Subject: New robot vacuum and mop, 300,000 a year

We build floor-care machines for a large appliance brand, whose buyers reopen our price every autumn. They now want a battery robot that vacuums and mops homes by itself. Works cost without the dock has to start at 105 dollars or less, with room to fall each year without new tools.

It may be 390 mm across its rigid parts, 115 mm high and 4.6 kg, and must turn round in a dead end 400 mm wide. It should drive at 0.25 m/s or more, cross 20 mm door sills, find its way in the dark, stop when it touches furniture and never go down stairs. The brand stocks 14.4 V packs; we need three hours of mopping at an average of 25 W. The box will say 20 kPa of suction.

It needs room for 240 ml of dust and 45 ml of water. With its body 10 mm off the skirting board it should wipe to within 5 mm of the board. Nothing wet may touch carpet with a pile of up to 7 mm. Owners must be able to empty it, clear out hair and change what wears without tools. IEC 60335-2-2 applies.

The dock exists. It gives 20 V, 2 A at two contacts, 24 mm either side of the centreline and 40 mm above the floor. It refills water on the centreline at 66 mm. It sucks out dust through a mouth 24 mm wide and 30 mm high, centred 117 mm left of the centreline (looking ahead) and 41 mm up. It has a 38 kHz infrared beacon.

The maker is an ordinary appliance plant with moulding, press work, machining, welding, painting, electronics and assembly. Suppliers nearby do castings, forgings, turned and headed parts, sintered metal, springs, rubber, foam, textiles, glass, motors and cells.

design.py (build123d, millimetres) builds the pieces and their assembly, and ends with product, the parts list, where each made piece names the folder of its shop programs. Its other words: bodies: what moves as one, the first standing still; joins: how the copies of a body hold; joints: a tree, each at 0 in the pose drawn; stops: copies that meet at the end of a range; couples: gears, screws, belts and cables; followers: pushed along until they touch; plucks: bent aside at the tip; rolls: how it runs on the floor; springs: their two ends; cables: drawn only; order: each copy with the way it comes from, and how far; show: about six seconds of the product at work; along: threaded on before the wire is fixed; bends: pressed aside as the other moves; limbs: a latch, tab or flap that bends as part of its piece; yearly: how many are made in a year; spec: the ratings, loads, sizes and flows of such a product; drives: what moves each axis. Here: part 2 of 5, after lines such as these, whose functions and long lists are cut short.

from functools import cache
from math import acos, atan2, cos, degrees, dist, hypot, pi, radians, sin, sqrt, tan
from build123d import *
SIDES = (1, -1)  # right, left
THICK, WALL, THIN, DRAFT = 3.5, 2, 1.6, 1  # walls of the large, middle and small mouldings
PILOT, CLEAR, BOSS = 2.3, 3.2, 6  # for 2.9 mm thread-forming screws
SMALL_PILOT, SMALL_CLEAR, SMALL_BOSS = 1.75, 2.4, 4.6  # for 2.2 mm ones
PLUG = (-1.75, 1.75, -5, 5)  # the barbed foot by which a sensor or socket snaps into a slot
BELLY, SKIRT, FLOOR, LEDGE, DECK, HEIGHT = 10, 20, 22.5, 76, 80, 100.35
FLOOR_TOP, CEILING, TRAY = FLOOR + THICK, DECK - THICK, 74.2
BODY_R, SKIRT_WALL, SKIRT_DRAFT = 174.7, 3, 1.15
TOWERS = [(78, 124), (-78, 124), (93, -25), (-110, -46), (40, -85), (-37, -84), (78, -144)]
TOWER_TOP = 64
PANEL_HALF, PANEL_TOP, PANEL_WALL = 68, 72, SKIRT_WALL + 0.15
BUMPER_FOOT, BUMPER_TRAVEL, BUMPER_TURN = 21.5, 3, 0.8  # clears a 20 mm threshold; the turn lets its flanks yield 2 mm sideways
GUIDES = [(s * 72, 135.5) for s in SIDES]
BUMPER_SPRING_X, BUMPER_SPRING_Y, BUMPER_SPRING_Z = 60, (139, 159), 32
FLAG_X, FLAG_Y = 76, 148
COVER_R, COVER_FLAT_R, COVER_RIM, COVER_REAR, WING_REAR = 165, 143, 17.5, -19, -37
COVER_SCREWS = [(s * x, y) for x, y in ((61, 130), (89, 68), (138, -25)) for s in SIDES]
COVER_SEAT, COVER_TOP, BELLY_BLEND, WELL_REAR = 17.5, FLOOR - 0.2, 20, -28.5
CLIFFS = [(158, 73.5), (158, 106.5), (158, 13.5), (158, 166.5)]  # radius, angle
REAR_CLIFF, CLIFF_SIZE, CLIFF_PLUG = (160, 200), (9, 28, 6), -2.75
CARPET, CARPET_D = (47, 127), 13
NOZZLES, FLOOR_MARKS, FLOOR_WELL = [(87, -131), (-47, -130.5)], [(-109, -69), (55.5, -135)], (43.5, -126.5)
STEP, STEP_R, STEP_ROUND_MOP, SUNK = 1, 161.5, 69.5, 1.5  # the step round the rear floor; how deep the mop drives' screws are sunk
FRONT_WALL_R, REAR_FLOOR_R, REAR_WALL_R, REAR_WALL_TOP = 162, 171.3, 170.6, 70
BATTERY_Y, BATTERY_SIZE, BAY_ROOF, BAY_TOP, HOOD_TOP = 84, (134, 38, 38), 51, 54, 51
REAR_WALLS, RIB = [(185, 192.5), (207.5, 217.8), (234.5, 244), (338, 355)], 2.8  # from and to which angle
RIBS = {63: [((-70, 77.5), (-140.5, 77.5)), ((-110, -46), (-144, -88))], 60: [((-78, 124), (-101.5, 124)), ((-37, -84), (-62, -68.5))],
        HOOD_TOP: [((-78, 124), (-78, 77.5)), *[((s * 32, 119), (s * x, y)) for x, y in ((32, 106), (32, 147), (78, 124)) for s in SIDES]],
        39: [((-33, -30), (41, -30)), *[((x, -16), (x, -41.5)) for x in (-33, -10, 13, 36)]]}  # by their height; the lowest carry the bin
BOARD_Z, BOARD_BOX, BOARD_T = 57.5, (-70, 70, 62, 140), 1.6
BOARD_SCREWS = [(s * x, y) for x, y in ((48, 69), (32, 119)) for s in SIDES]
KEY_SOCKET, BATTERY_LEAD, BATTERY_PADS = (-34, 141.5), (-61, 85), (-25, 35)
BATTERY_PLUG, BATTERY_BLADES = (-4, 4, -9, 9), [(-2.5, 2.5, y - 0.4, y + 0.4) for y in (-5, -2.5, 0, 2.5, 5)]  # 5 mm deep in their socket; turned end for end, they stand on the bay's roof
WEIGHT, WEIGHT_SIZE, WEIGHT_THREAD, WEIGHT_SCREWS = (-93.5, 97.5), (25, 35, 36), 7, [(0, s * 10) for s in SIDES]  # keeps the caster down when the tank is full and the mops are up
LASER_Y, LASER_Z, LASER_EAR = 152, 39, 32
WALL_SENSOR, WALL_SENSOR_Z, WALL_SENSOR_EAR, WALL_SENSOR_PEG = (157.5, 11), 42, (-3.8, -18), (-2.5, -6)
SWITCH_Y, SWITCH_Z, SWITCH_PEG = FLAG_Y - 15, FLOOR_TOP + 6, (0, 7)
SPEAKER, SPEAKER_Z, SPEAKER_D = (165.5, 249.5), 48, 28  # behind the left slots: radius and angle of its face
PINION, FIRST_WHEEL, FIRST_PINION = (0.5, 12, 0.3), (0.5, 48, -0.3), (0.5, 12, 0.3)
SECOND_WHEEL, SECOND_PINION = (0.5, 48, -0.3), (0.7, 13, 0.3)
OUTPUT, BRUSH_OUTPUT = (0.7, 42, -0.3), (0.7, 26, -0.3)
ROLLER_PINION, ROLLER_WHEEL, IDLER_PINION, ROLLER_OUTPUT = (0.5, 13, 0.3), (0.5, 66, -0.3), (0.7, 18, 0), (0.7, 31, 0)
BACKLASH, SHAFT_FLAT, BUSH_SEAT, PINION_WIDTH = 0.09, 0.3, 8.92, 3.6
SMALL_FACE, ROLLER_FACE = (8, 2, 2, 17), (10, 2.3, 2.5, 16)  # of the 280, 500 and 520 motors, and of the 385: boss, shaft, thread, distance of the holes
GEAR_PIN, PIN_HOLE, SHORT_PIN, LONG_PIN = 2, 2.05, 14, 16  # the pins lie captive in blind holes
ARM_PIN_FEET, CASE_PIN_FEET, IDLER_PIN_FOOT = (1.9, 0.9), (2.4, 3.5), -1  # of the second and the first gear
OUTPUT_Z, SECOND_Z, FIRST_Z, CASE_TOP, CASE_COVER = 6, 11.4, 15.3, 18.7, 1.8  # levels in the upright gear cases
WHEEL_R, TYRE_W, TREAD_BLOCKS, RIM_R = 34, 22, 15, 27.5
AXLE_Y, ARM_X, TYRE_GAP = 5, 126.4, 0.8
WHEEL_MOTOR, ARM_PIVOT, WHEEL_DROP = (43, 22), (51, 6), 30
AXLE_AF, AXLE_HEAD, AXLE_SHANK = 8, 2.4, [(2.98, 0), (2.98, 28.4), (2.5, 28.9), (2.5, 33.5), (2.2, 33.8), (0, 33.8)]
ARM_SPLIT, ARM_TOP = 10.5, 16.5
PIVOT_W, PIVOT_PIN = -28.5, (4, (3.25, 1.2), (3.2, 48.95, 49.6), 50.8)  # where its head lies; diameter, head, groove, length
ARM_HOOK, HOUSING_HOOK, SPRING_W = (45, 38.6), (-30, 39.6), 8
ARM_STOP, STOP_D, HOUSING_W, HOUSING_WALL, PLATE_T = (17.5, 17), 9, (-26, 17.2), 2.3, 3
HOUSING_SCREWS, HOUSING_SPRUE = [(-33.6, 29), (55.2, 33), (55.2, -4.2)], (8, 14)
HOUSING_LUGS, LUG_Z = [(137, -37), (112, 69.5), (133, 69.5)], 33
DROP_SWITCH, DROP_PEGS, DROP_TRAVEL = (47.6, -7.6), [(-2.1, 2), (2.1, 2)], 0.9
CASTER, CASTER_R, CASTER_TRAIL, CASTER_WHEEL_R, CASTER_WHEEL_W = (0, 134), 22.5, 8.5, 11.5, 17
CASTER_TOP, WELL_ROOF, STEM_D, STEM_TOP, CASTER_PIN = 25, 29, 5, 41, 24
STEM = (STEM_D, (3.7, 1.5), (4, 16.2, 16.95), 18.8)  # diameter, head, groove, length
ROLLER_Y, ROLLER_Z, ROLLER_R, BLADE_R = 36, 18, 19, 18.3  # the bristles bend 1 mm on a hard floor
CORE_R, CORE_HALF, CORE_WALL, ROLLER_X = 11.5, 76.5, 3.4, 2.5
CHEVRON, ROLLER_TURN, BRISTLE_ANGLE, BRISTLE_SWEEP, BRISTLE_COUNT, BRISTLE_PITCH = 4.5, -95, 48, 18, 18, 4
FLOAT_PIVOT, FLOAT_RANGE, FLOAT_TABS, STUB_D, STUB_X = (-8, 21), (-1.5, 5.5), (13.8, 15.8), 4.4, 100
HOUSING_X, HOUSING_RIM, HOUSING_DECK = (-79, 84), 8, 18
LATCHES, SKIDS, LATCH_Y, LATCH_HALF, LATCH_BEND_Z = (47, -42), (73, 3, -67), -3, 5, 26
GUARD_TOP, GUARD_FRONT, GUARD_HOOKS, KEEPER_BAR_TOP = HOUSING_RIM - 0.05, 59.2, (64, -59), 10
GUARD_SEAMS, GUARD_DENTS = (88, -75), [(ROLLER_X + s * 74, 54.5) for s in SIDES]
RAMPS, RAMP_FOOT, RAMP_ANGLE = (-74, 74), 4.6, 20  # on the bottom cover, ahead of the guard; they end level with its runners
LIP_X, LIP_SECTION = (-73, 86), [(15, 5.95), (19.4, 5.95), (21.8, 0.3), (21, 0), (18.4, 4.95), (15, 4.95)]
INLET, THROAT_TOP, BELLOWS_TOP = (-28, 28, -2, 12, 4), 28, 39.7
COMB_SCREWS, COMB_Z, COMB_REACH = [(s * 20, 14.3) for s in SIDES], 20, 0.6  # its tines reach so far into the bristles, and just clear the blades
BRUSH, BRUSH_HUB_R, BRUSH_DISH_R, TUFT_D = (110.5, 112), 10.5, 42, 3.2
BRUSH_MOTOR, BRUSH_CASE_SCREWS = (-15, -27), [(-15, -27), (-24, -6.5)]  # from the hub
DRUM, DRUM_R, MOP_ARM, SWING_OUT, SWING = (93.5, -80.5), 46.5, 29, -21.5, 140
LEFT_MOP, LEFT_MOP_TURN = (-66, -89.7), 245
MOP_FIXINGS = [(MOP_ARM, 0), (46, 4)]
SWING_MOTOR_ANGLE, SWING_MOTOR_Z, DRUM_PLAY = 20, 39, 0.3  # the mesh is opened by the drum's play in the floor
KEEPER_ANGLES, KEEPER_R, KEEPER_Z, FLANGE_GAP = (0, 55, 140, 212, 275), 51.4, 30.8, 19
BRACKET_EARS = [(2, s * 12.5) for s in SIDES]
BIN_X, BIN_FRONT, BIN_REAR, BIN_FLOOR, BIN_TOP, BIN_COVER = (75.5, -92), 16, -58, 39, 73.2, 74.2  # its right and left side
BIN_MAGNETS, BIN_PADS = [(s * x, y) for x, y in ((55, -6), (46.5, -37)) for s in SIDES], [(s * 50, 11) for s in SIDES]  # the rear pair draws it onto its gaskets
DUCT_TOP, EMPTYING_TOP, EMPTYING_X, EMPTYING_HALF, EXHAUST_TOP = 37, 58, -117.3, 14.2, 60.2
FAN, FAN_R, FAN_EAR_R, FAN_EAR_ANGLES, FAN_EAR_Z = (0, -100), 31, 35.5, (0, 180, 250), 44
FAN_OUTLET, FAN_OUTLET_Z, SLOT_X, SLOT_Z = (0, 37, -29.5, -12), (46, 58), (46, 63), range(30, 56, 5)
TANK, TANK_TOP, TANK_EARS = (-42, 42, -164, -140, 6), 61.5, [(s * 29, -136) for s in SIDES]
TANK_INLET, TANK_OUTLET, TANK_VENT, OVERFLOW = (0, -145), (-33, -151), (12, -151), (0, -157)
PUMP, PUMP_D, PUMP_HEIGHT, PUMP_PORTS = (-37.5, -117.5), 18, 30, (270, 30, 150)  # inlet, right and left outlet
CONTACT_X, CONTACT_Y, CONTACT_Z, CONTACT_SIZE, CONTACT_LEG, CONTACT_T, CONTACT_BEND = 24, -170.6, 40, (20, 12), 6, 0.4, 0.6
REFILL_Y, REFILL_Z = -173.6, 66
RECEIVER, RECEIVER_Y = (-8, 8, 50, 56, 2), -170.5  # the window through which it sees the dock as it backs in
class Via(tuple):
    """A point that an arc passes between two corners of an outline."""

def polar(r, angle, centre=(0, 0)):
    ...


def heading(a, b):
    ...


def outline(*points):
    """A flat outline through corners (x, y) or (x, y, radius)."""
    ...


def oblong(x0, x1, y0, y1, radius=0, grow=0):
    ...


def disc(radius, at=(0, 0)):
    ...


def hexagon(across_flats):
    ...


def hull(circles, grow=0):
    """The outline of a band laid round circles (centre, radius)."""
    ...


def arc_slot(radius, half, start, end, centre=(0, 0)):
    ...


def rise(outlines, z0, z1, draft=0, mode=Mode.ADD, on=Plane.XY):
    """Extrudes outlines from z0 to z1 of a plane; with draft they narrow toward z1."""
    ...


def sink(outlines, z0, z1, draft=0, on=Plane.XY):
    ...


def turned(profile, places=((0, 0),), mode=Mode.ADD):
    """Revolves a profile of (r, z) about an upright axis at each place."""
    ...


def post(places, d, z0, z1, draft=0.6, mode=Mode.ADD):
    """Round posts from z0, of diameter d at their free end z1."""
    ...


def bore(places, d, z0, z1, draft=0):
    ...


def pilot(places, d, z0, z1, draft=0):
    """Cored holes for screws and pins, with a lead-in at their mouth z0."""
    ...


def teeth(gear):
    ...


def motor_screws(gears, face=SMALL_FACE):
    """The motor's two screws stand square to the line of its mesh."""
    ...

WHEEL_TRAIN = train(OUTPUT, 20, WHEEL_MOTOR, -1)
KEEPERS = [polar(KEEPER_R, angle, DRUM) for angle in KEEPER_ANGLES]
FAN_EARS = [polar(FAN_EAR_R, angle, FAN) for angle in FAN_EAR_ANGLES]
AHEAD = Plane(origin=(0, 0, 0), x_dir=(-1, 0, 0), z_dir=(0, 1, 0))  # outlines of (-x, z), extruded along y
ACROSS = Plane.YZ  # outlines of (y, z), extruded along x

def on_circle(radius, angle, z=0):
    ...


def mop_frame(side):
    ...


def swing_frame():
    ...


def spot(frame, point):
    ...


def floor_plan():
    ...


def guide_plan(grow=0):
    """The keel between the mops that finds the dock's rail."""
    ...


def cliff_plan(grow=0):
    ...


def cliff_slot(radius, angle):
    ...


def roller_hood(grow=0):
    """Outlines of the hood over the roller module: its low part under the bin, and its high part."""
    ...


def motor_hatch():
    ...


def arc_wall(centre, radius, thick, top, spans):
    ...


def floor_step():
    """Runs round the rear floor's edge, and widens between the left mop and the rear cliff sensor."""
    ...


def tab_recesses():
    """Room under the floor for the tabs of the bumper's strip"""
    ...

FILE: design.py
def make_chassis():
    # All but the rear floor is hidden
    bay = lambda grow: oblong(-BATTERY_SIZE[0] / 2, BATTERY_SIZE[0] / 2, BATTERY_Y - BATTERY_SIZE[1] / 2, BATTERY_Y + BATTERY_SIZE[1] / 2, 0.6, 1 + grow)
    wall_sensor = spot(on_circle(*WALL_SENSOR), WALL_SENSOR_EAR)
    lugs = [(s * x, y) for x, y in HOUSING_LUGS for s in SIDES]
    brush_screws = [(BRUSH[0] + x, BRUSH[1] + y) for x, y in BRUSH_CASE_SCREWS]
    with BuildPart() as chassis:
        # The front wall, notched for laser, springs, wheel modules, side brush and wall sensor
        turned([(FRONT_WALL_R, FLOOR_TOP), (FRONT_WALL_R - 0.45, LEDGE - WALL), (FRONT_WALL_R - 2.6, LEDGE - WALL), (FRONT_WALL_R - 3.05, FLOOR_TOP)])
        rise(oblong(-170, 170, -5, 170), FLOOR_TOP, LEDGE, DRAFT, Mode.INTERSECT)
        notches = [oblong(s * 53, s * 85, 125, 165) for s in SIDES] + [oblong(s * 140, s * 158, 55, 70) for s in SIDES]
        sink(notches + [Pos(*BRUSH) * Rot(0, 0, 45) * oblong(-10, 15, -17.5, 17.5)], LEDGE, FLOOR_TOP, DRAFT)
        sink([oblong(-38, 38, 150, 170), on_circle(*WALL_SENSOR) * oblong(-16, 10, -25, 44)], LEDGE, LASER_Z, DRAFT)
        rise([floor_plan(), disc(12, BRUSH), oblong(EMPTYING_X - EMPTYING_HALF, EMPTYING_X + EMPTYING_HALF, -150, -100) & disc(BODY_R + 1.5)], FLOOR, FLOOR_TOP, DRAFT)
        arc_wall((0, 0), REAR_WALL_R, THICK, REAR_WALL_TOP, REAR_WALLS)
        arc_wall(DRUM, DRUM_R + 6.8, RIB, HOOD_TOP, [(160, 200)])
        for top, ribs in RIBS.items():
            rise([Pos(*a) * Rot(0, 0, heading(a, b)) * oblong(0, dist(a, b), -RIB / 2, RIB / 2) for a, b in ribs], FLOOR_TOP, top, 0.6)
        # Hoods that open downward: roller, battery and caster
        for face, top in zip(roller_hood(THICK - 0.6), (BIN_FLOOR - 0.5, HOOD_TOP)):
            rise(face, FLOOR_TOP, top, DRAFT)
        rise(bay(THICK), FLOOR_TOP, BAY_TOP, DRAFT)
        rise(bay(THICK), FLOOR, BELLY + 3, DRAFT)
        post([CASTER], 2 * CASTER_R + 7, FLOOR_TOP, WELL_ROOF + WALL, DRAFT)
        rise([oblong(-11, 11, 105, 114), oblong(-17, 17, 149, 160)], FLOOR_TOP, WELL_ROOF + WALL, DRAFT)
        post([CASTER], STEM_D + 4, WELL_ROOF + WALL, STEM_TOP)
        rise([oblong(s * 96.3, s * (STUB_X + 1.6), FLOAT_PIVOT[0] - 4.6, FLOAT_PIVOT[0] + 4.6) for s in SIDES], FLOOR, FLOAT_PIVOT[1] - STUB_D / 2)
        sink(roller_hood()[0], FLOOR, DUCT_TOP - WALL, DRAFT)
        sink(roller_hood()[1], FLOOR, HOOD_TOP - 3, DRAFT)
        sink(outline((16.6, DUCT_TOP - WALL), (22, DUCT_TOP - WALL), (22, 38.2), (18.9, 38.2)), -33, 88, on=ACROSS)  # room for the risen chamber
        sink(bay(0.3), BELLY + 3, BAY_ROOF, 0.8)
        bore([CASTER], 2 * CASTER_R + 3, FLOOR, WELL_ROOF, DRAFT)
        sink([oblong(-9, 9, 107.6, 114), outline((15, 148), (15, 158.2), (0, 158.9), (-15, 158.2), (-15, 148))], FLOOR, WELL_ROOF, DRAFT)
        pilot([CASTER], STEM_D + 0.2, WELL_ROOF, STEM_TOP)
        saddle = outline(*[(FLOAT_PIVOT[0] + y, FLOAT_PIVOT[1] + z) for y, z in ((2.6, -3), (2.35, 0))], Via((FLOAT_PIVOT[0], FLOAT_PIVOT[1] + 2.35)), *[(FLOAT_PIVOT[0] - y, FLOAT_PIVOT[1] + z) for y, z in ((2.35, 0), (2.6, -3))])
        sink(saddle, -STUB_X - 0.3, STUB_X + 0.3, on=ACROSS)
        add(motor_hatch(), mode=Mode.SUBTRACT)
        sink([Pos(0, y) * oblong(*INLET, grow=3.5) for y in (0, -1.5)], DUCT_TOP - WALL, BIN_FLOOR, DRAFT)
        # The bin's magnets, pads and side stop; the saddle under the blower's outlet
        post(BIN_MAGNETS[:2], 13, BIN_FLOOR - 0.5, BIN_FLOOR)
        post(BIN_MAGNETS[2:], 13, FLOOR_TOP, BIN_FLOOR)
        bore(BIN_MAGNETS[2:], 7.6, FLOOR, BIN_FLOOR - 4.5, DRAFT)
        bore(BIN_MAGNETS, 10.1, BIN_FLOOR, BIN_FLOOR - 2)
        post(BIN_PADS, 6, BIN_FLOOR - 0.5, BIN_FLOOR)
        rise(outline((0.4 - BIN_X[0], BIN_FLOOR - 0.5), (0.2 - BIN_X[0], BIN_FLOOR + 3), (-1 - BIN_X[0], BIN_FLOOR + 5), (-2 - BIN_X[0], BIN_FLOOR + 5), (-2.1 - BIN_X[0], BIN_FLOOR - 0.5)), 0, 2.5, on=AHEAD)
        rise(Pos(*FAN) * oblong(FAN_OUTLET[1] - 3, FAN_OUTLET[1] - 0.6, *FAN_OUTLET[2:], grow=0.1), FLOOR_TOP, FAN_OUTLET_Z[0] - 0.2, 0.6)
        # The step round the rear floor, and the keel, hollow from above, with the slot for the dock's rail
        add(floor_step())
        rise(guide_plan(), FLOOR, BELLY + 4, 20)
        with BuildPart(mode=Mode.SUBTRACT):
            rise(guide_plan(-1.4), FLOOR_TOP, BELLY + 6, 20)
            sink(oblong(-11, 11, -175, -130), BELLY + 4, FLOOR_TOP, DRAFT)
        sink([oblong(-9, 9, -161.5, -141, 1), oblong(-5, 5, -168, -163.5, 1)], BELLY + 4, FLOOR, 2)
        # Towers for the shell, the board and the tank; posts for the modules
        turned([(0, FLOOR_TOP), (5.6, FLOOR_TOP), (4.8, TOWER_TOP), (0, TOWER_TOP)], TOWERS)
        turned([(0, FLOOR), (3.8, FLOOR), (3.1, TOWER_TOP - WALL), (CLEAR / 2, TOWER_TOP - WALL), (CLEAR / 2, TOWER_TOP), (0, TOWER_TOP)], TOWERS, Mode.SUBTRACT)
        for places, top in ((BOARD_SCREWS[2:], BOARD_Z), (TANK_EARS, TANK_TOP - WALL), (FAN_EARS, FAN_EAR_Z)):
            post(places, 5.4, FLOOR_TOP, top, 1.2)
            pilot(places, SMALL_PILOT, top, top - 7)
            bore(places, 2.8, FLOOR, top - 8.5, DRAFT)
        post(BOARD_SCREWS[:2], SMALL_BOSS, BAY_TOP, BOARD_Z)
        pilot(BOARD_SCREWS[:2], SMALL_PILOT, BOARD_Z, BAY_ROOF + 1)
        bracket = [spot(swing_frame(), ear) for ear in BRACKET_EARS]
        for places, top, d, hole in ((lugs, LUG_Z, BOSS, PILOT), (KEEPERS, KEEPER_Z, BOSS, PILOT), (bracket, SWING_MOTOR_Z - THIN, SMALL_BOSS, SMALL_PILOT),
                                     ([(s * LASER_EAR, LASER_Y) for s in SIDES], LASER_Z, SMALL_BOSS, SMALL_PILOT), ([wall_sensor], WALL_SENSOR_Z, SMALL_BOSS, SMALL_PILOT),
                                     ([(s * FLAG_X, SWITCH_Y) for s in SIDES], SWITCH_Z, SMALL_BOSS, SMALL_PILOT)):
            post(places, d, FLOOR_TOP, top)
            pilot(places, hole, top, FLOOR + 1.5, 0.55)
        for places, top in (([spot(on_circle(*WALL_SENSOR), WALL_SENSOR_PEG)], WALL_SENSOR_Z), ([(s * FLAG_X, SWITCH_Y + SWITCH_PEG[1]) for s in SIDES], SWITCH_Z)):
            post(places, 3.4, FLOOR_TOP, top)
            post(places, 1.8, top, top + 2)
        rise(on_circle(*REAR_CLIFF) * cliff_plan(2.4), FLOOR_TOP, FLOOR_TOP + CLIFF_SIZE[2], DRAFT)
        sink(on_circle(*REAR_CLIFF) * cliff_plan(0.3), FLOOR, FLOOR + CLIFF_SIZE[2], DRAFT)
        turned([(0, COVER_SEAT + WALL), (BOSS / 2, COVER_SEAT + WALL), (BOSS / 2 + 0.1, FLOOR), (BOSS / 2 + 0.1, FLOOR_TOP), (BOSS / 2, 29.5), (0, 29.5)], COVER_SCREWS)
        pilot(COVER_SCREWS, PILOT, COVER_SEAT + WALL, 28)
        add(tab_recesses(), mode=Mode.SUBTRACT)
        post(GUIDES, 5, BUMPER_FOOT + WALL + 0.2, BUMPER_FOOT - 0.2, 0)
        # Cradles for the bumper's springs, seats for pump and speaker, nozzles over the mops
        for s in SIDES:
            x, y = s * BUMPER_SPRING_X, BUMPER_SPRING_Y[0]
            rise(oblong(x - 5.5, x + 5.5, y - 1.8, y + 9), FLOOR_TOP, BUMPER_SPRING_Z + 4, DRAFT)
            sink(oblong(x - 3.9, x + 3.9, y - 0.1, y + 12), BUMPER_SPRING_Z + 4, BUMPER_SPRING_Z - 3.7, DRAFT)
        post([PUMP], PUMP_D + 6, FLOOR_TOP, FLOOR_TOP + 10)
        pilot([PUMP], PUMP_D + 2.8, FLOOR_TOP + 10, FLOOR_TOP, 0.6)  # squeezes the pump's sleeve by a quarter
        rise(on_circle(*SPEAKER) * oblong(-8.2, -5.1, -10.6, 10.6), FLOOR_TOP, SPEAKER_Z + 3, 0.6)
        sink(outline((8.05, 0), (8.2, 4), (-8.2, 4), (-8.05, 0), Via((0, -8.05))), -9, -4, on=Plane(on_circle(*SPEAKER, SPEAKER_Z) * ACROSS.location))
        turned([(0, FLOOR), (3.3, FLOOR), (3.3, FLOOR + 0.8), (2, FLOOR + 0.8), (2, FLOOR_TOP), (0, FLOOR_TOP)], NOZZLES, Mode.SUBTRACT)
        turned([(0, FLOOR), (2.2, FLOOR), (2.2, FLOOR_TOP - 0.6), (3.4, FLOOR_TOP - 0.6), (3.4, FLOOR_TOP), (0, FLOOR_TOP)], [OVERFLOW], Mode.SUBTRACT)
        turned([(0, FLOOR), (4, FLOOR), (3.6, FLOOR + 0.4), (1.3, FLOOR + 0.4), (1, FLOOR + 0.1), (0, FLOOR + 0.1)], FLOOR_MARKS, Mode.SUBTRACT)
        turned([(0, FLOOR), (3.6, FLOOR), (3.4, FLOOR + 1), (1.7, FLOOR + 1), (1.5, FLOOR + 0.3), (0, FLOOR + 0.3)], [FLOOR_WELL], Mode.SUBTRACT)
        bore([spot(mop_frame(-1), MOP_FIXINGS[1])], 7.6, FLOOR, FLOOR + SUNK, DRAFT)
        # Openings in the floor
        wells = [outline((s * 102.4, -29.8), (s * 129, -29.8), (s * 129, -17), (s * 143.5, -17), (s * 143.5, 56), (s * 102.4, 56)) for s in SIDES]
        holes = [disc(DRUM_R + DRUM_PLAY, DRUM), disc(13.65, LEFT_MOP), disc(6.6, BRUSH)]
        holes += [disc(CLEAR / 2, spot(mop_frame(-1), MOP_FIXINGS[1]))] + [disc(CLEAR / 2, place) for place in brush_screws]
        holes += [Pos(*WEIGHT) * disc(CLEAR / 2 + 0.1, place) for place in WEIGHT_SCREWS]
        sink(wells + holes, FLOOR_TOP, FLOOR, 0.6)
        sink([cliff_slot(*cliff) for cliff in CLIFFS] + [Pos(*CARPET) * Rot(0, 0, 90) * oblong(*PLUG, grow=0.1)], FLOOR, FLOOR_TOP, 0.6)
        sink(cliff_slot(*REAR_CLIFF), FLOOR + CLIFF_SIZE[2], FLOOR_TOP + CLIFF_SIZE[2], 0.6)
        sink(Pos(*BATTERY_LEAD) * oblong(*BATTERY_PLUG, grow=0.1), BAY_ROOF, BAY_TOP, 0.6)
    return chassis.part


def make_counterweight():
    width, length, height = WEIGHT_SIZE
    with BuildPart() as weight:
        rise(oblong(-width / 2, width / 2, -length / 2, length / 2), 0, height)
        turned([(0, 0), (1.5, 0), (1.5, WEIGHT_THREAD), (1.25, WEIGHT_THREAD), (1.25, WEIGHT_THREAD + 2), (0, WEIGHT_THREAD + 2.75)], WEIGHT_SCREWS, Mode.SUBTRACT)  # M3
    return weight.part

def belly(inset):
    """All that lies more than inset above the bottom cover's face."""
    slope = (COVER_RIM - BELLY) / (COVER_R - COVER_FLAT_R)
    r, rear, wing, x = COVER_R + 3 * bool(inset), COVER_REAR + inset, WING_REAR + inset, 102 + inset
    with BuildPart() as body:
        turned([(0, BELLY + inset), (COVER_FLAT_R - inset / 6, BELLY + inset, 0 if inset else BELLY_BLEND), (r, BELLY + 1.06 * inset + slope * (r - COVER_FLAT_R)), (r, COVER_TOP), (0, COVER_TOP)])
        rise(outline((190, wing), (190, 190), (-190, 190), (-190, wing), (-x, wing), (-x, rear, 3 + inset), (x, rear, 3 + inset), (x, wing)), COVER_TOP, BELLY, 3, Mode.INTERSECT)
        sink(outline((-21 + inset / 3, BELLY + inset), (WING_REAR + 1, COVER_TOP - 3 + 1.25 * inset), (-45, COVER_TOP - 3 + 1.25 * inset), (-45, 0), (-21 + inset / 3, 0)), -190, 190, on=ACROSS)
        turned([(0, BELLY), (BRUSH_DISH_R + 6 + inset / 6, BELLY), (BRUSH_DISH_R + 6 + inset / 6, BELLY + inset), (BRUSH_DISH_R + inset / 6, BELLY + inset), (14 + inset / 6, 21 + inset), (0, 21 + inset)][::-1] if inset else
               [(0, 0), (BRUSH_DISH_R + 6, 0), (BRUSH_DISH_R + 6, BELLY - 0.05), (BRUSH_DISH_R, BELLY - 0.05, BELLY_BLEND), (14, 21), (0, 21)], [BRUSH], Mode.SUBTRACT)
    return body.part


def cover_openings():
    wells = [outline((s * 101, WELL_REAR), (s * 128, WELL_REAR), (s * 128, -18), (s * 148, -18, 5), (s * 148, 50.5, 7), (s * 101, 50.5)) for s in SIDES]
    cliffs = [on_circle(*cliff) * cliff_plan(0.3) for cliff in CLIFFS]
    return wells + cliffs + [oblong(-96.5, 96.5, -14, 60.2, 1.5), disc(BRUSH_HUB_R + 2.5, BRUSH)]


def well_run_outs():
    """The wheel wells run out to the rear, under a bridge."""
    return rise([oblong(s * 104.5, s * 128, WING_REAR - 3, WELL_REAR + 3) for s in SIDES], BELLY, COVER_TOP - WALL, 0.6, Mode.PRIVATE)


def sill_slope(y):
    """All that lies above a slope for door sills, which climbs forward from the ramps' foot at y."""
    at = lambda z: (y + (z - RAMP_FOOT) / tan(radians(RAMP_ANGLE)), z)
    return rise(outline((0, 4), at(4), at(14), (0, 14)), -100, 100, mode=Mode.PRIVATE, on=ACROSS)


def make_bottom_cover():
    with BuildPart() as cover:
        add(belly(0))
        add(belly(WALL), mode=Mode.SUBTRACT)
        with BuildPart():
            # Wells round the caster, the carpet sensor and the screws; posts under the bumper's tabs and the roller's pivots
            post([CASTER], 2 * CASTER_R + 6.6, BELLY, COVER_TOP - 4.3, DRAFT)
            post([CARPET], CARPET_D + 3.6, BELLY, COVER_TOP - 2, DRAFT)
            post(COVER_SCREWS, 9.4, BELLY, COVER_SEAT + WALL, DRAFT)
            rise([oblong(x + k * 4.8 - 0.8, x + k * 4.8 + 0.8, y - 5, y + 5) for x, y in GUIDES for k in SIDES], BELLY, BUMPER_FOOT - 0.2, DRAFT)
            rise([oblong(s * 97.6, s * (STUB_X + 0.2), FLOAT_PIVOT[0] - 4, FLOAT_PIVOT[0] + 4) for s in SIDES], BELLY, FLOAT_PIVOT[1] - STUB_D / 2 - 0.15, DRAFT)
            rise([oblong(s * 102, s * 130, WING_REAR, WELL_REAR + 1) for s in SIDES], BELLY, COVER_TOP, DRAFT)
            add(belly(WALL / 2), mode=Mode.INTERSECT)
        add(well_run_outs(), mode=Mode.SUBTRACT)
        bore([CASTER], 2 * CASTER_R + 3.4, BELLY, COVER_TOP, DRAFT)
        bore([CARPET], CARPET_D + 0.6, COVER_TOP, BELLY, 0.6)
        turned([(0, BELLY), (3.3, BELLY), (3.1, COVER_SEAT), (CLEAR / 2, COVER_SEAT), (CLEAR / 2, COVER_TOP), (0, COVER_TOP)], COVER_SCREWS, Mode.SUBTRACT)
        sink(cover_openings(), BELLY, COVER_TOP, 0.6)
        sink(oblong(-54.5, 54.5, 66, 106, 2), BELLY, BELLY + 0.3)  # the label's recess
        add(rise([oblong(x - 1.5, x + 1.5, GUARD_FRONT + 1.7, 85) for x in RAMPS], BELLY + 1, RAMP_FOOT, DRAFT, Mode.PRIVATE) & sill_slope(62))
    return cover.part


def skirt_cone(inset):
    r = lambda z: BODY_R - inset - (z - SKIRT) * tan(radians(SKIRT_DRAFT))
    return turned([(0, 0), (r(0), 0), (r(HEIGHT), HEIGHT), (0, HEIGHT)], mode=Mode.PRIVATE)


def panel_prism():
    plan = outline((PANEL_HALF + 0.7, SKIRT), (PANEL_HALF - 0.2, PANEL_TOP - 0.1), (0.2 - PANEL_HALF, PANEL_TOP - 0.1), (-PANEL_HALF - 0.7, SKIRT))
    return rise(plan, -153, -195, 0.6, Mode.PRIVATE, AHEAD)


def flange_prism():
    return rise(oblong(-PANEL_HALF - 4, PANEL_HALF + 4, FLOOR_TOP + 0.1, PANEL_TOP + 3), -195, -150, mode=Mode.PRIVATE, on=AHEAD)


def make_rear_panel():
    """Carries the contacts, the refill port, the dock receiver and the slots for exhaust and speaker; its flange lies behind the skirt"""
    width, height = CONTACT_SIZE
    pads = lambda grow: [oblong(s * CONTACT_X - width / 2, s * CONTACT_X + width / 2, CONTACT_Z - height / 2, CONTACT_Z + height / 2, grow=grow) for s in SIDES]
    with BuildPart() as panel:
        add(panel_prism())
        add(skirt_cone(0), mode=Mode.INTERSECT)
        add(skirt_cone(PANEL_WALL), mode=Mode.SUBTRACT)
        add(rise(pads(2.4), -175, CONTACT_Y + CONTACT_T + WALL, DRAFT, Mode.PRIVATE, AHEAD) & skirt_cone(1))
        with BuildPart():
            add(flange_prism())
            sink([oblong(3 - SLOT_X[0], PANEL_HALF - 4, SLOT_Z[0] - 0.6, PANEL_TOP - 1.2, 2), oblong(-SLOT_X[1], -SLOT_X[0], SLOT_Z[0], SLOT_Z[-1] + 2.6, 1, 0.6)], -180, -150, on=AHEAD)
            add(skirt_cone(PANEL_WALL), mode=Mode.INTERSECT)
            add(skirt_cone(PANEL_WALL + 1.3), mode=Mode.SUBTRACT)
        sink(pads(0.4), -176, CONTACT_Y + CONTACT_T, DRAFT, on=AHEAD)
        sink(disc(5.3, (0, REFILL_Z)), -176, REFILL_Y + 0.8, on=AHEAD)
        slots = [oblong(s * SLOT_X[0], s * SLOT_X[1], z, z + 2.6, 1.2) for s in SIDES for z in SLOT_Z]
        legs = [oblong(s * CONTACT_X - width / 2, s * CONTACT_X + width / 2, CONTACT_Z + k * height / 2 - 0.6 - k * 0.6, CONTACT_Z + k * height / 2 + 0.6 - k * 0.6) for s in SIDES for k in SIDES]
        sink(slots, -150, -180, 0.6, on=AHEAD)
        sink(legs + [disc(4, (0, REFILL_Z))], -180, -150, on=AHEAD)
        add(rise(oblong(*RECEIVER, grow=1.8), -175, RECEIVER_Y, DRAFT, Mode.PRIVATE, AHEAD) & skirt_cone(1))
        sink(oblong(*RECEIVER, grow=0.15), RECEIVER_Y, -180, 0.6, on=AHEAD)
    return panel.part


def make_contact():
    """A U of strip, its face at z = 0 and its legs through the rear panel"""
    width, height = CONTACT_SIZE
    with BuildPart() as contact:
        rise(outline((height / 2, CONTACT_LEG), (-height / 2, CONTACT_LEG), (-height / 2, 0, CONTACT_BEND + CONTACT_T), (height / 2, 0, CONTACT_BEND + CONTACT_T)), -width / 2, width / 2, on=ACROSS)
        inner = height / 2 - CONTACT_T
        sink(outline((inner, CONTACT_LEG), (-inner, CONTACT_LEG), (-inner, CONTACT_T, CONTACT_BEND), (inner, CONTACT_T, CONTACT_BEND)), -width / 2, width / 2, on=ACROSS)
        sink(disc(0.6, (0, CONTACT_LEG - 1.5)), -height, height, on=AHEAD)  # for the lead
    return contact.part


# ---------------------------------------------------------------- gears


def motor_pinion(gear, face):
    """Steel; the flat of the motor's shaft drives it, and retaining compound fills the 0.08 of play."""
    r = face[1] / 2 + 0.04
    with BuildPart() as pinion:
        rise(teeth(gear), 0, PINION_WIDTH)
        sink(disc(r) & oblong(-2, r - SHAFT_FLAT, -2, 2), 0, PINION_WIDTH)
        turned([(0, 0), (r + 0.15, 0), (r - 0.35, 0.5), (0, 0.5)], mode=Mode.SUBTRACT)
    return pinion.part


def make_motor_pinion():
    return motor_pinion(PINION, SMALL_FACE)


def make_roller_pinion():
    return motor_pinion(ROLLER_PINION, ROLLER_FACE)


def cluster(pinion, pinion_width, wheel, wheel_width):
    """A wheel above z = 0 with its pinion below."""
    with BuildPart() as gear:
        rise(teeth(wheel), 0, wheel_width)
        rise(teeth(pinion), 0, -pinion_width)
        rim = wheel[0] * wheel[1] / 2 - 2.4
        turned([(3, wheel_width), (3.3, wheel_width - 1.2), (rim - 0.3, wheel_width - 1.2), (rim, wheel_width)], mode=Mode.SUBTRACT)
        if pinion[0] * pinion[1] > 12:
            turned([(2.3, -pinion_width), (2.4, -1), (3.9, -1), (4, -pinion_width)], mode=Mode.SUBTRACT)
        pilot([(0, 0)], GEAR_PIN + 0.1, wheel_width, -pinion_width)
    return gear.part


def make_first_gear():
    return cluster(FIRST_PINION, 4.1, FIRST_WHEEL, 3)


def make_second_gear():
    return cluster(SECOND_PINION, 5.4, SECOND_WHEEL, 3.5)


def make_roller_idler():
    return cluster(IDLER_PINION, 5.4, ROLLER_WHEEL, 3.4)


def gear_room(gears, output_r, motor_r, more=()):
    (second, _), (first, _), (motor, _) = gears
    return [((0, 0), output_r), (second, 13.1), (first, 13.1), (motor, motor_r), *more]


def beside(room, *near):
    """Places for screws that lie against the outside of a gear room's wall."""
    line = hull(room, 3.2).outer_wire()
    return [tuple(line.closest_points(Vector(*place))[0])[:2] for place in near]


def gear_case(room, screws, gears):
    """Starts an upright gear case: floor, wall, screw posts, the seats of the two gear pins and a post that keeps the pinion on."""
    (second, _), (first, _), (motor, _) = gears
    rise(hull(room, THIN + 0.2), 0, CASE_TOP, 0.7)
    post(screws, SMALL_BOSS, 0, CASE_TOP)
    sink(hull(room, 0.25), CASE_TOP, THIN, 0.7)
    pilot(screws, SMALL_PILOT, CASE_TOP, THIN, 0.55)
    post([motor], 2.6, THIN, FIRST_Z - 0.7)
    for place, top, foot in zip((second, first), (OUTPUT_Z - 0.15, FIRST_Z - 4.25), CASE_PIN_FEET):
        post([place], 4.4, THIN, top)
        pilot([place], PIN_HOLE, top, foot)


def gear_cover(room, screws, gears):
    """Starts the cover of an upright gear case, which carries the motor."""
    (second, _), (first, _), (motor, _) = gears
    top = CASE_TOP + CASE_COVER
    rise([hull(room, THIN + 0.1)] + [disc(SMALL_BOSS / 2 + 0.2, place) for place in screws], CASE_TOP, top)
    post([second], 4.2, CASE_TOP, SECOND_Z + 3.65)
    bore(screws + motor_screws(gears), SMALL_CLEAR, CASE_TOP, top)
    bore([motor], SMALL_FACE[0] + 0.1, CASE_TOP, top)
    for place, mouth, foot in zip((second, first), (SECOND_Z + 3.65, CASE_TOP), CASE_PIN_FEET):
        pilot([place], PIN_HOLE, mouth, foot + LONG_PIN + 0.1)


# ---------------------------------------------------------------- wheels


def handed(part, side):
    return part if side > 0 else mirror(part, Plane.XZ, mode=Mode.PRIVATE)


def arm_room():
    return gear_room(WHEEL_TRAIN, 15.9, 10.8)


ARM_SCREWS = beside(arm_room(), (-13, 14), (20, -12), (16, 26))


@cache
def wheel_arm():
    """The gear case that is the trailing arm."""
    (second, _), (first, _), (motor, _) = WHEEL_TRAIN
    with BuildPart() as arm:
        rise(hull(arm_room(), THIN + 0.2), 0, ARM_SPLIT, 0.7)
        post(ARM_SCREWS, SMALL_BOSS, 0, ARM_SPLIT)
        rise(hull([(ARM_HOOK, 3), (motor, 9)]), 0, WALL + 1)
        post([ARM_HOOK], 3, WALL + 1, SPRING_W + 3)
        rise(hull([(ARM_PIVOT, 4.3), (motor, 8), (first, 8)]), 0, WALL + 0.6)
        rise(Pos(*ARM_PIVOT) * Rot(0, 0, heading(ARM_PIVOT, motor) + 20) * oblong(0, 10, -1, 1), WALL, ARM_SPLIT, 0.6)
        turned([(0, -23.7), (4, -23.7), (4.3, 0), (4.1, ARM_SPLIT), (0, ARM_SPLIT)], [ARM_PIVOT])
        cam = outline(polar(3, 222), polar(6.6, 222), Via(polar(6.6, 231)), polar(6.6, 240), polar(5.3, 272), polar(3, 272))
        rise(Pos(*ARM_PIVOT) * cam, 0, -23.7, 0.6)  # presses the drop switch when the wheel hangs
        sink(hull(arm_room(), 0.2), ARM_SPLIT, CASE_COVER, 0.7)
        turned([(0, -9), (6.1, -9), (6.2, 0), (6.2, CASE_COVER), (6.1, 8.8), (0, 8.8)])
        seat = BUSH_SEAT / 2
        turned([(0, -9), (4.8, -9), (seat, -8), (seat, -4), (3.6, -4), (3.5, 0), (3.6, 3.8), (seat, 3.8), (seat, 7.8), (4.8, 8.8), (0, 8.8)], mode=Mode.SUBTRACT)
        for place, top, foot in zip((second, first), (5.45, 2.05), ARM_PIN_FEET):
            post([place], 4.2, CASE_COVER, top)
            pilot([place], PIN_HOLE, top, foot)
        pilot(ARM_SCREWS, SMALL_PILOT, ARM_SPLIT, CASE_COVER, 0.55)
        bore([motor], SMALL_FACE[0] + 0.1, 0, CASE_COVER)
        bore(motor_screws(WHEEL_TRAIN), SMALL_CLEAR, 0, CASE_COVER)
        turned([(0, -23.7), (2.4, -23.7), (2.1, -23.4), (2.1, -19.5), (2.15, -19.4), (2.5, ARM_SPLIT), (0, ARM_SPLIT)], [ARM_PIVOT], Mode.SUBTRACT)
    return arm.part


@cache
def arm_cover():
    (second, _), (first, _), (motor, _) = WHEEL_TRAIN
    with BuildPart() as cover:
        rise(hull(arm_room(), THIN + 0.1), ARM_SPLIT, ARM_TOP, DRAFT)
        rise([disc(SMALL_BOSS / 2 + 0.2, place) for place in ARM_SCREWS], ARM_SPLIT, ARM_SPLIT + THIN)
        rise(hull([(ARM_PIVOT, 4.2), (motor, 8), (first, 8)]), ARM_SPLIT, ARM_SPLIT + WALL)
        post([ARM_PIVOT], 8, ARM_SPLIT, HOUSING_W[1] - 0.3)
        post([ARM_STOP], STOP_D, ARM_TOP, HOUSING_W[1] + PLATE_T)  # carries the robot, against the end of the plate's arc
        sink(hull(arm_room(), 0.2), ARM_SPLIT, ARM_TOP - THIN, DRAFT)
        bore([ARM_STOP], STOP_D - 4.2, ARM_TOP - THIN, HOUSING_W[1] + PLATE_T - THIN, DRAFT)
        post([second], 4.2, ARM_TOP, HOUSING_W[1] - 0.3)
        post([motor], 2.6, ARM_TOP - THIN, 5.9)  # keeps the pinion on
        for place, mouth, foot in zip((second, first), (14.65, 9.45), ARM_PIN_FEET):
            post([place], 4.2, ARM_TOP - THIN, mouth)
            pilot([place], PIN_HOLE, mouth, foot + SHORT_PIN + 0.1)
        bore(ARM_SCREWS, SMALL_CLEAR, ARM_SPLIT, ARM_SPLIT + THIN)
        bore(ARM_SCREWS, 4.5, ARM_TOP, ARM_SPLIT + THIN, DRAFT)
        pilot([ARM_PIVOT], 4.2, ARM_SPLIT, HOUSING_W[1])
    return cover.part


def housing_plan(grow=0):
    low = FLOOR_TOP - WHEEL_R
    return outline((-35.3 - grow, low), (57 + grow, low), (57 + grow, 36 + grow, 6 + grow), (-35.3 - grow, 36 + grow, 6 + grow))


def housing_rooms():
    """The room for the wheel, open below; the slot in the roof for the spring, and the notch for its hook."""
    inner, outer = HOUSING_W
    rooms = [(housing_plan(0.4) + oblong(-35.7, 57.4, -12, 0), inner + WALL), (oblong(-24, 52, 30, 45), -0.5), (oblong(-33.5, -20, 34, 45), 4)]
    return [rise(plan, outer, depth, 0.6, Mode.PRIVATE) for plan, depth in rooms]


def lug_bars():
    """The flanges behind and ahead of the housing, by which it is screwed down."""
    v, (rear, front, _) = LUG_Z - WHEEL_R, [(y - AXLE_Y, x - ARM_X) for x, y in HOUSING_LUGS]
    bars = [(oblong(rear[0] - 4.2, -36.5, v - 0.05, v + 2.45), rear[1] - 5), (oblong(58, front[0] + 4.2, v - 0.05, v + 2.45), front[1] - 3.2)]
    return [rise(plan, HOUSING_W[1], end, 0.5, Mode.PRIVATE) for plan, end in bars]


@cache
def wheel_housing():
    """The dust cover in which the arm swings"""
    inner, outer = HOUSING_W
    swing = dist(ARM_PIVOT, WHEEL_MOTOR), heading(ARM_PIVOT, WHEEL_MOTOR)
    with BuildPart() as housing:
        add(lug_bars())
        sink(oblong(58, 75, -5, 5), outer, HOUSING_LUGS[2][0] - ARM_X + 3.2)
        for (x, y), way in zip(HOUSING_LUGS, (1, -1, 1)):
            place = Vector(y - AXLE_Y, ARM_X - x)
            sink(hull([(tuple(place)[:2], CLEAR / 2), ((place.X, place.Y - 8 * way), CLEAR / 2 + 0.15)]), -5, 5, on=Plane(origin=(0, 0, 0), x_dir=(1, 0, 0), z_dir=(0, 1, 0)))
        rise(housing_plan(HOUSING_WALL + 0.4), outer, inner, 0.5)
        rise(oblong(HOUSING_HOOK[0] - 3, HOUSING_HOOK[0] + 3, 35.5, HOUSING_HOOK[1] + 2.6, 1), 1, 4)
        add(housing_rooms(), mode=Mode.SUBTRACT)
        post(HOUSING_SCREWS, 5.6, inner + WALL, outer)
        pilot(HOUSING_SCREWS, SMALL_PILOT, outer, outer - 7.2, 0.55)
        bore(HOUSING_SCREWS, 2.8, inner, outer - 8.5, 0.5)
        post([HOUSING_HOOK], 3, 4, SPRING_W + 3)
        rise(Pos(*HOUSING_HOOK) * oblong(-2.9, 0, -1.1, 1.1), 4, SPRING_W - 0.8, DRAFT)
        sink(hull([(polar(swing[0], swing[1] + turn, ARM_PIVOT), 12.9) for turn in (0, WHEEL_DROP / 2, WHEEL_DROP)]), inner, inner + WALL)
        post([ARM_PIVOT], 7.4, inner, PIVOT_W)
        pilot([ARM_PIVOT], 3.99, PIVOT_W, inner + WALL, 0.55)  # for the pin's knurl
        post([HOUSING_SPRUE], 3.4, inner, PIVOT_W)
        bore([(DROP_SWITCH[0], DROP_SWITCH[1] + 5)], 2.6, inner, inner + WALL)  # for the switch's lead
        post([(DROP_SWITCH[0] + u, DROP_SWITCH[1] + v) for u, v in DROP_PEGS], 1.5, inner + WALL, inner + WALL + 3, 0)
    return housing.part


def make_housing_plate():
    """Closes the wheel housing outboard; the ends of its arc are the arm's stops"""
    stop = dist(ARM_PIVOT, ARM_STOP), heading(ARM_PIVOT, ARM_STOP)
    inset = degrees(0.27 / stop[0])
    with BuildPart() as plate:
        rise(housing_plan(WALL), 0, PLATE_T)
        sink(arc_slot(stop[0], STOP_D / 2 + 0.3, stop[1] + inset, stop[1] + WHEEL_DROP - inset, ARM_PIVOT), 0, PLATE_T)
        bore(HOUSING_SCREWS, SMALL_CLEAR, 0, PLATE_T)
        bore([ARM_PIVOT], 4.12, 0, PLATE_T)
    return plate.part


def headed_pin(d, head, groove, length):
    """A pin with a groove for an E-clip to DIN 6799; its head lies below z = 0."""
    (head_r, high), (root, start, end), r = head, groove, d / 2
    with BuildPart() as pin:
        turned([(0, -high), (head_r, -high, 0.4), (head_r, 0), (r, 0), (r, start), (root / 2, start), (root / 2, end), (r, end), (r, length - 0.4), (r - 0.4, length), (0, length)])
    return pin.part


def make_pivot_pin():
    return headed_pin(*PIVOT_PIN)


def make_right_arm():
    return handed(wheel_arm(), 1)


def make_left_arm():
    return handed(wheel_arm(), -1)


def make_right_arm_cover():
    return handed(arm_cover(), 1)


def make_left_arm_cover():
    return handed(arm_cover(), -1)


def make_right_housing():
    return handed(wheel_housing(), 1)


def make_left_housing():
    return handed(wheel_housing(), -1)


def make_wheel_gear():
    with BuildPart() as gear:
        rise(teeth(OUTPUT), 0, 5)
        post([(0, 0)], 9, 0, -0.6)
        turned([(4.3, 5), (4.5, 2.2), (11.3, 2.2), (11.5, 5)], mode=Mode.SUBTRACT)
        pilot([(0, 0)], 4.92, -0.6, 5)
    return gear.part


def make_axle():
    """Headed with a hexagon for the hub and knurled for the gear"""
    with BuildPart() as axle:
        turned([(0, 0), *AXLE_SHANK])
        rise(hexagon(AXLE_AF), 0, -AXLE_HEAD)
    return axle.part


def make_wheel_hub():
    half, web = TYRE_W / 2, -TYRE_W / 2 + 0.4
    with BuildPart() as hub:
        turned([(0, web), (RIM_R - 2, web), (RIM_R - 2, -half), (RIM_R - 0.2, -half), (RIM_R, 0), (RIM_R - 0.2, half), (RIM_R - 2.7, half), (RIM_R - 3, web + 3),
                (7, web + 3), (6.9, web + 5.5), (4.8, web + 5.5), (4.7, 2.6), (0, 2.6)])
        with PolarLocations(0, 6):
            add(rise(oblong(4.2, RIM_R - 1.5, -0.9, 0.9), web + 3, 1.5, DRAFT, Mode.PRIVATE))
        sink(hexagon(AXLE_AF + 0.1), web, web + 2.8)
        turned([(0, web), (3.1, web), (2.95, -0.4), (2.95, 2.6), (0, 2.6)], mode=Mode.SUBTRACT)
    return hub.part


def make_tyre():
    half, pitch = TYRE_W / 2, 360 / TREAD_BLOCKS
    with BuildPart() as tyre:
        turned([(RIM_R - 0.2, -half), (WHEEL_R - 3, -half), (WHEEL_R - 2.8, 0), (WHEEL_R - 3, half), (RIM_R - 0.2, half), (RIM_R, 0)])
        block = lambda turn: outline(polar(WHEEL_R - 4, turn - 7.5), polar(WHEEL_R, turn - 5.7), Via(polar(WHEEL_R, turn)), polar(WHEEL_R, turn + 5.7), polar(WHEEL_R - 4, turn + 7.5))
        for side, shift in ((1, 0), (-1, pitch / 2)):
            turns = [270 + shift + k * pitch for k in range(TREAD_BLOCKS)]
            rise([block(turn) for turn in turns], 0, side * half, 0.5)
            sink([on_circle(WHEEL_R, turn + k * 3) * oblong(-0.6, 1, -0.35, 0.35) for turn in turns for k in (-1, 0, 1)], side * half, side * 1.5, 0.5)
            sink([on_circle(WHEEL_R, turn + s * 2.4) * oblong(-4.2, -2.2, -0.6, 0.6) for turn in turns for s in SIDES], side * half, side * (half - 1.5), 3)
    return tyre.part


# ---------------------------------------------------------------- caster


def caster_pocket(grow=0):
    return oblong(-CASTER_WHEEL_W / 2, CASTER_WHEEL_W / 2, -CASTER_TRAIL - CASTER_WHEEL_R + 0.5, -CASTER_TRAIL + CASTER_WHEEL_R, 4.4, 0.6 + grow)


def caster_dome(inset):
    r, foot = CASTER_R - inset, 5.5 + inset
    return turned([(0, foot), (5, foot), Via((5 + (r - 5) * 0.72, foot + (21 - foot) * 0.3)), (r - 0.1, 21), (r, CASTER_TOP), (0, CASTER_TOP)], mode=Mode.PRIVATE)


def pin_slots():
    """Open below, so that the wheel is pulled out with its pin: a seat beside the wheel, and a neck further out that the pin snaps through."""
    y, z, seat, end = -CASTER_TRAIL, CASTER_WHEEL_R, CASTER_WHEEL_W / 2 + 1.9, CASTER_PIN / 2 + 0.2
    saddle = outline((y - 1.2, 0), (y + 1.2, 0), (y + 1.02, z), Via((y, z + 1.02)), (y - 1.02, z))
    flank = [(1.25, 0), (1.15, z - 2.4), (0.7, z - 1.1), (0.7, z - 0.8), (1.1, z - 0.3), (1.2, z + 4)]
    neck = outline(*[(y + a, b) for a, b in flank], *[(y - a, b) for a, b in flank[::-1]])
    return [rise(saddle, -seat, seat, mode=Mode.PRIVATE, on=ACROSS), *(rise(neck, *sorted((s * seat, s * end)), mode=Mode.PRIVATE, on=ACROSS) for s in SIDES)]


def make_caster_fork():
    cheeks = [oblong(s * (CASTER_WHEEL_W / 2 + 0.3), s * (CASTER_PIN / 2 + 1.5), -CASTER_TRAIL - 2.8, -CASTER_TRAIL + 2.8) for s in SIDES]
    with BuildPart() as fork:
        add(caster_dome(0))
        add(caster_dome(THIN), mode=Mode.SUBTRACT)
        sink(caster_pocket(), 0, CASTER_TOP)
        add(rise(cheeks, 0, CASTER_WHEEL_R + 3.5, 0.5, Mode.PRIVATE) & caster_dome(0.5))
        add(pin_slots(), mode=Mode.SUBTRACT)
    return fork.part


def make_caster_top():
    """Closes the fork"""
    with BuildPart() as top:
        turned([(0, CASTER_TOP), (CASTER_R - THIN - 1.3, CASTER_TOP), (CASTER_R - THIN - 1.3, CASTER_TOP - 1.5), (CASTER_R - THIN - 0.15, CASTER_TOP - 1.5), (CASTER_R - THIN - 0.1, CASTER_TOP),
                (CASTER_R, CASTER_TOP), (CASTER_R, CASTER_TOP + WALL), (4.6, CASTER_TOP + WALL), (4.5, WELL_ROOF), (0, WELL_ROOF)])
        pilot([(0, 0)], STEM_D - 0.08, CASTER_TOP, WELL_ROOF)
    return top.part


def make_caster_stem():
    return headed_pin(*STEM)


def make_caster_wheel():
    half, r = CASTER_WHEEL_W / 2, CASTER_WHEEL_R
    with BuildPart() as wheel:
        turned([(1.1, -half), (3, -half), (3.2, -1), (r - 3.2, -1), (r - 2.9, -half + 0.5), (r - 1.7, -half + 0.5), Via((r, 0)), (r - 1.7, half - 0.5), (r - 2.9, half - 0.5), (r - 3.2, 1), (3.2, 1), (3, half), (1.1, half)])
    return wheel.part


# ---------------------------------------------------------------- roller module


def roller_chamber(grow):
    r = ROLLER_R + 0.7 + grow
    return outline((ROLLER_Y + r + 0.3, HOUSING_RIM), (ROLLER_Y + r, ROLLER_Z), Via((ROLLER_Y, ROLLER_Z + r)), (ROLLER_Y - r, ROLLER_Z), (ROLLER_Y - r - 0.3, HOUSING_RIM))


def cap_plan(grow=0):
    r = CORE_R + 0.5 + grow
    return outline((ROLLER_Y + r + 0.4, HOUSING_RIM), (ROLLER_Y + r, ROLLER_Z), Via((ROLLER_Y, ROLLER_Z + r)), (ROLLER_Y - r, ROLLER_Z), (ROLLER_Y - r - 0.4, HOUSING_RIM))


def float_stub():
    return rise(disc(STUB_D / 2, FLOAT_PIVOT), 93, STUB_X, mode=Mode.PRIVATE, on=ACROSS)


def float_stops():
    """The module rides on its roller; two tabs meet the bottom cover when it drops, and the chassis when it rises."""
    return [oblong(x - 4, x + 4, 57, 61.6) for x in (-74, 77)]


def roller_rooms():
    """The roller's chamber, open at its driven end, and the slot for the cap at the other."""
    left, right = HOUSING_X
    chamber = rise(roller_chamber(0), left - 2, right, mode=Mode.PRIVATE, on=ACROSS) & rise(oblong(left - 5, right - WALL, -20, 70), HOUSING_RIM, 50, 0.5, Mode.PRIVATE)
    return [chamber, rise(cap_plan(0.15), right - 4, right + 1, mode=Mode.PRIVATE, on=ACROSS)]


def hook_notches():
    """Room for the guard's hooks, behind the bars that they hang on"""
    return rise([oblong(x - 3.3, x + 3.3, ROLLER_Y + 17, GUARD_FRONT - 1.25) for x in GUARD_HOOKS], HOUSING_RIM, KEEPER_BAR_TOP + 3, 0.6, Mode.PRIVATE)

def make_roller_housing():
    # Only its rim shows round the guard
    left, right = HOUSING_X
    throat = lambda grow: oblong(INLET[0] - 0.4, INLET[1] + 0.4, INLET[2] - 0.4, 22, 4, grow)
    deck = lambda grow: oblong(left + CASE_COVER - grow, 93.2 + grow, -10.2 - grow, 14.2 + 2 * grow)
    with BuildPart() as housing:
        rise(roller_chamber(CASE_COVER), left, right + 1, on=ACROSS)
        rise(oblong(left - 5, right, -20, 70), HOUSING_RIM, 50, 0.5, Mode.INTERSECT)
        rise(deck(CASE_COVER), HOUSING_RIM, HOUSING_DECK, DRAFT)
        rise(throat(CASE_COVER), HOUSING_RIM, THROAT_TOP, DRAFT)
        rise(oblong(91.5, 95.4, FLOAT_PIVOT[0] - 3.2, FLOAT_PIVOT[0] + 3.2), HOUSING_RIM, FLOAT_PIVOT[1] + 2.6, DRAFT)
        add(float_stub())
        rise(float_stops(), *FLOAT_TABS, DRAFT)
        bar = outline((GUARD_FRONT - 2.2, HOUSING_RIM), (GUARD_FRONT + 0.1, HOUSING_RIM), (GUARD_FRONT, KEEPER_BAR_TOP), (GUARD_FRONT - 0.7, KEEPER_BAR_TOP), (GUARD_FRONT - 2.2, KEEPER_BAR_TOP - 1.2))
        for x in GUARD_HOOKS:
            rise(bar, x - 5.5, x + 5.5, on=ACROSS)
        add([*roller_rooms(), hook_notches()], mode=Mode.SUBTRACT)
        add(rise(deck(0), HOUSING_RIM, HOUSING_DECK - CASE_COVER, DRAFT, Mode.PRIVATE) - rise(throat(CASE_COVER - 0.2), HOUSING_DECK, HOUSING_RIM, DRAFT, Mode.PRIVATE), mode=Mode.SUBTRACT)
        sink(throat(0), HOUSING_RIM, THROAT_TOP - WALL, DRAFT)
        sink(oblong(*INLET), THROAT_TOP - WALL, THROAT_TOP)
        sink([oblong(x - s * 10, x - s * 0.45, LATCH_Y - LATCH_HALF - 1, LATCH_Y + LATCH_HALF + 0.3) for s, x in zip(SIDES, LATCHES)], HOUSING_DECK - CASE_COVER, HOUSING_DECK)
        post(COMB_SCREWS, 4.2, THROAT_TOP - WALL, COMB_Z)
        pilot(COMB_SCREWS, SMALL_PILOT, COMB_Z, THROAT_TOP - 1.2)
    return housing.part


def at_latches(*profile, half=LATCH_HALF):
    """A profile of (u, z) across each latch, with u outward from it."""
    faces = [outline(*[type(p)((-x - s * p[0], *p[1:])) for p in profile]) for s, x in zip(SIDES, LATCHES)]
    return rise(faces, LATCH_Y - half, LATCH_Y + half, mode=Mode.PRIVATE, on=AHEAD)


def latch_loop():
    """The inside of a latch's U."""
    return [(-2.3, 4.7), (-2.55, LATCH_BEND_Z), Via((-5, LATCH_BEND_Z + 2.45)), (-7.45, LATCH_BEND_Z), (-7.7, GUARD_TOP)]


def latches():
    """U-springs: a finger presses the free leg inward, and its barb leaves the housing's deck. Only the leg's end shows."""
    seat, top = HOUSING_DECK + 0.1, LATCH_BEND_Z + 4.25
    springs = at_latches((-9.6, GUARD_TOP), (-9.25, LATCH_BEND_Z), Via((-5, top)), (-0.75, LATCH_BEND_Z), (-0.7, seat + 3.5), (0.3, seat + 0.7), (0.3, seat), (-0.6, seat), (-0.8, 4.7), *latch_loop())
    rear, front = LATCH_Y - LATCH_HALF, LATCH_Y + LATCH_HALF
    side = outline((rear + 0.1, 4), (front - 0.1, 4), (front - 0.05, GUARD_TOP), (front - 0.3, top + 1), (rear + 2.5, top + 1), (rear + 0.2, seat + 1), (rear + 0.05, GUARD_TOP))
    return springs & rise(side, -90, 90, mode=Mode.PRIVATE, on=ACROSS)


def finger_ramp():
    """The face along which a fingertip runs up to a latch."""
    return [(15, GUARD_TOP - WALL), (6.5, GUARD_TOP + 5.6)]


def at_hooks(*profile):
    """A profile of (y, z) across each of the guard's front hooks."""
    return [rise(outline(*profile), x - 3, x + 3, mode=Mode.PRIVATE, on=ACROSS) for x in GUARD_HOOKS]


def make_roller_guard():
    top, face, front, nose = GUARD_TOP, GUARD_TOP - WALL, GUARD_FRONT, KEEPER_BAR_TOP + 0.1
    with BuildPart() as guard:
        rise(oblong(HOUSING_X[0] + 0.2, 95.6, -13, front, 2), top, face)
        chamfer(guard.faces().sort_by(Axis.Z)[0].edges(), 0.8)
        rise([oblong(x - 5, x + 5, LATCH_Y - 3.2, LATCH_Y + 3.2, 1.5) for x in SKIDS], face, 4.6, 15)
        add(rise([oblong(x - 1.1, x + 1.1, 19, 56, 0.8) for x in (-76.9, 91)], face, RAMP_FOOT, 10, Mode.PRIVATE) & sill_slope(52))
        # Ribs locate it in the housing, and keep the roller's cap in; two hooks hold its front edge up
        rise([oblong(x - 6, x + 6, y, y + 1.2) for x in (-67, 74) for y in (-10, 12.7)] + [oblong(HOUSING_X[1] + 0.3, HOUSING_X[1] + 1.7, ROLLER_Y - 9, ROLLER_Y + 9)], top, top + 2.5)
        add(at_hooks((front - 3.1, top), (front - 1.5, top), (front - 1.5, nose), (front, nose), (front, nose + 0.9), (front - 1.2, nose + 1.8), (front - 3, nose + 1.8)))
        sink([oblong(x - 3, x + 3, front - 1.5, front + 1) for x in GUARD_HOOKS], face, top)
        sink(outline((-75, 19.5), (80, 19.5), (80, 52.5, 8), (-75, 52.5, 8)), face, top)
        sink([oblong(x - s * 7.7, x + s * 15, LATCH_Y - 7, LATCH_Y + 7) for s, x in zip(SIDES, LATCHES)], face, top)
        # Arrows beside the latches, a seam along each side and a dent at each front corner
        arrows = [outline((x - s * 9, LATCH_Y - 2), (x - s * 9, LATCH_Y + 2), (x - s * 11.5, LATCH_Y)) for s, x in zip(SIDES, LATCHES)]
        sink(arrows + [oblong(x - 0.4, x + 0.4, -11.5, 14) for x in GUARD_SEAMS] + [disc(1.7, place) for place in GUARD_DENTS], face, face + 0.3)
        foot, head = finger_ramp()
        add([latches(), at_latches(foot, head, (head[0], head[1] + 2.2), (foot[0] + 0.2, top), (foot[0] + 0.2, face), half=LATCH_HALF + 0.5)])
    return guard.part


def make_guard_lip():
    with BuildPart() as lip:
        rise(outline(*LIP_SECTION), *LIP_X, on=ACROSS)
    return lip.part


def make_comb():
    """Strips hair from the bristles at the mouth of the throat"""
    root, tip = 15.6, ROLLER_Y - ROLLER_R + COMB_REACH
    tines = [p for k in range(-4, 5) for p in ((-3.6 * k + 1.2, root - 0.5 * (4 - abs(k))), (-3.6 * k + 0.4, tip), (-3.6 * k - 0.4, tip), (-3.6 * k - 1.2, root - 0.5 * (4 - abs(k))))]
    with BuildPart() as comb:
        rise(outline((-23.5, 9.8, 1.5), (23.5, 9.8, 1.5), (23.5, 16.6, 1.5), (17, 16.6), *tines, (-17, 16.6), (-23.5, 16.6, 1.5)), COMB_Z - 1.5, COMB_Z)
        bore(COMB_SCREWS, SMALL_CLEAR, COMB_Z - 1.5, COMB_Z)
    return comb.part


def make_bellows():
    """Leads the air from the floating housing into the bin, whose floor spreads its flared lip"""
    with BuildPart() as bellows:
        for lip, knee, foot, mode in ((3.3, 1.8, 1.6, Mode.ADD), (2.3, 0.8, 0.1, Mode.SUBTRACT)):
            loft([Pos(0, 0, z) * oblong(*INLET, grow=grow) for z, grow in ((THROAT_TOP, foot), (BELLOWS_TOP - 3, knee), (BELLOWS_TOP, lip))], ruled=True, mode=mode)
    return bellows.part


def chevron(offset, width, more=0):
    half = CORE_HALF - 4.5
    end = (half + more, -CHEVRON - 2 * CHEVRON * more / half)
    return outline(*[(x, offset + y + k * width / 2) for k, run in ((-1, 1), (1, -1)) for x, y in ((-end[0], end[1]), (0, CHEVRON), end)[::run]])


def barrel(radius, half=CORE_HALF + 1):
    return rise(disc(radius), -half, half, mode=Mode.PRIVATE, on=ACROSS)
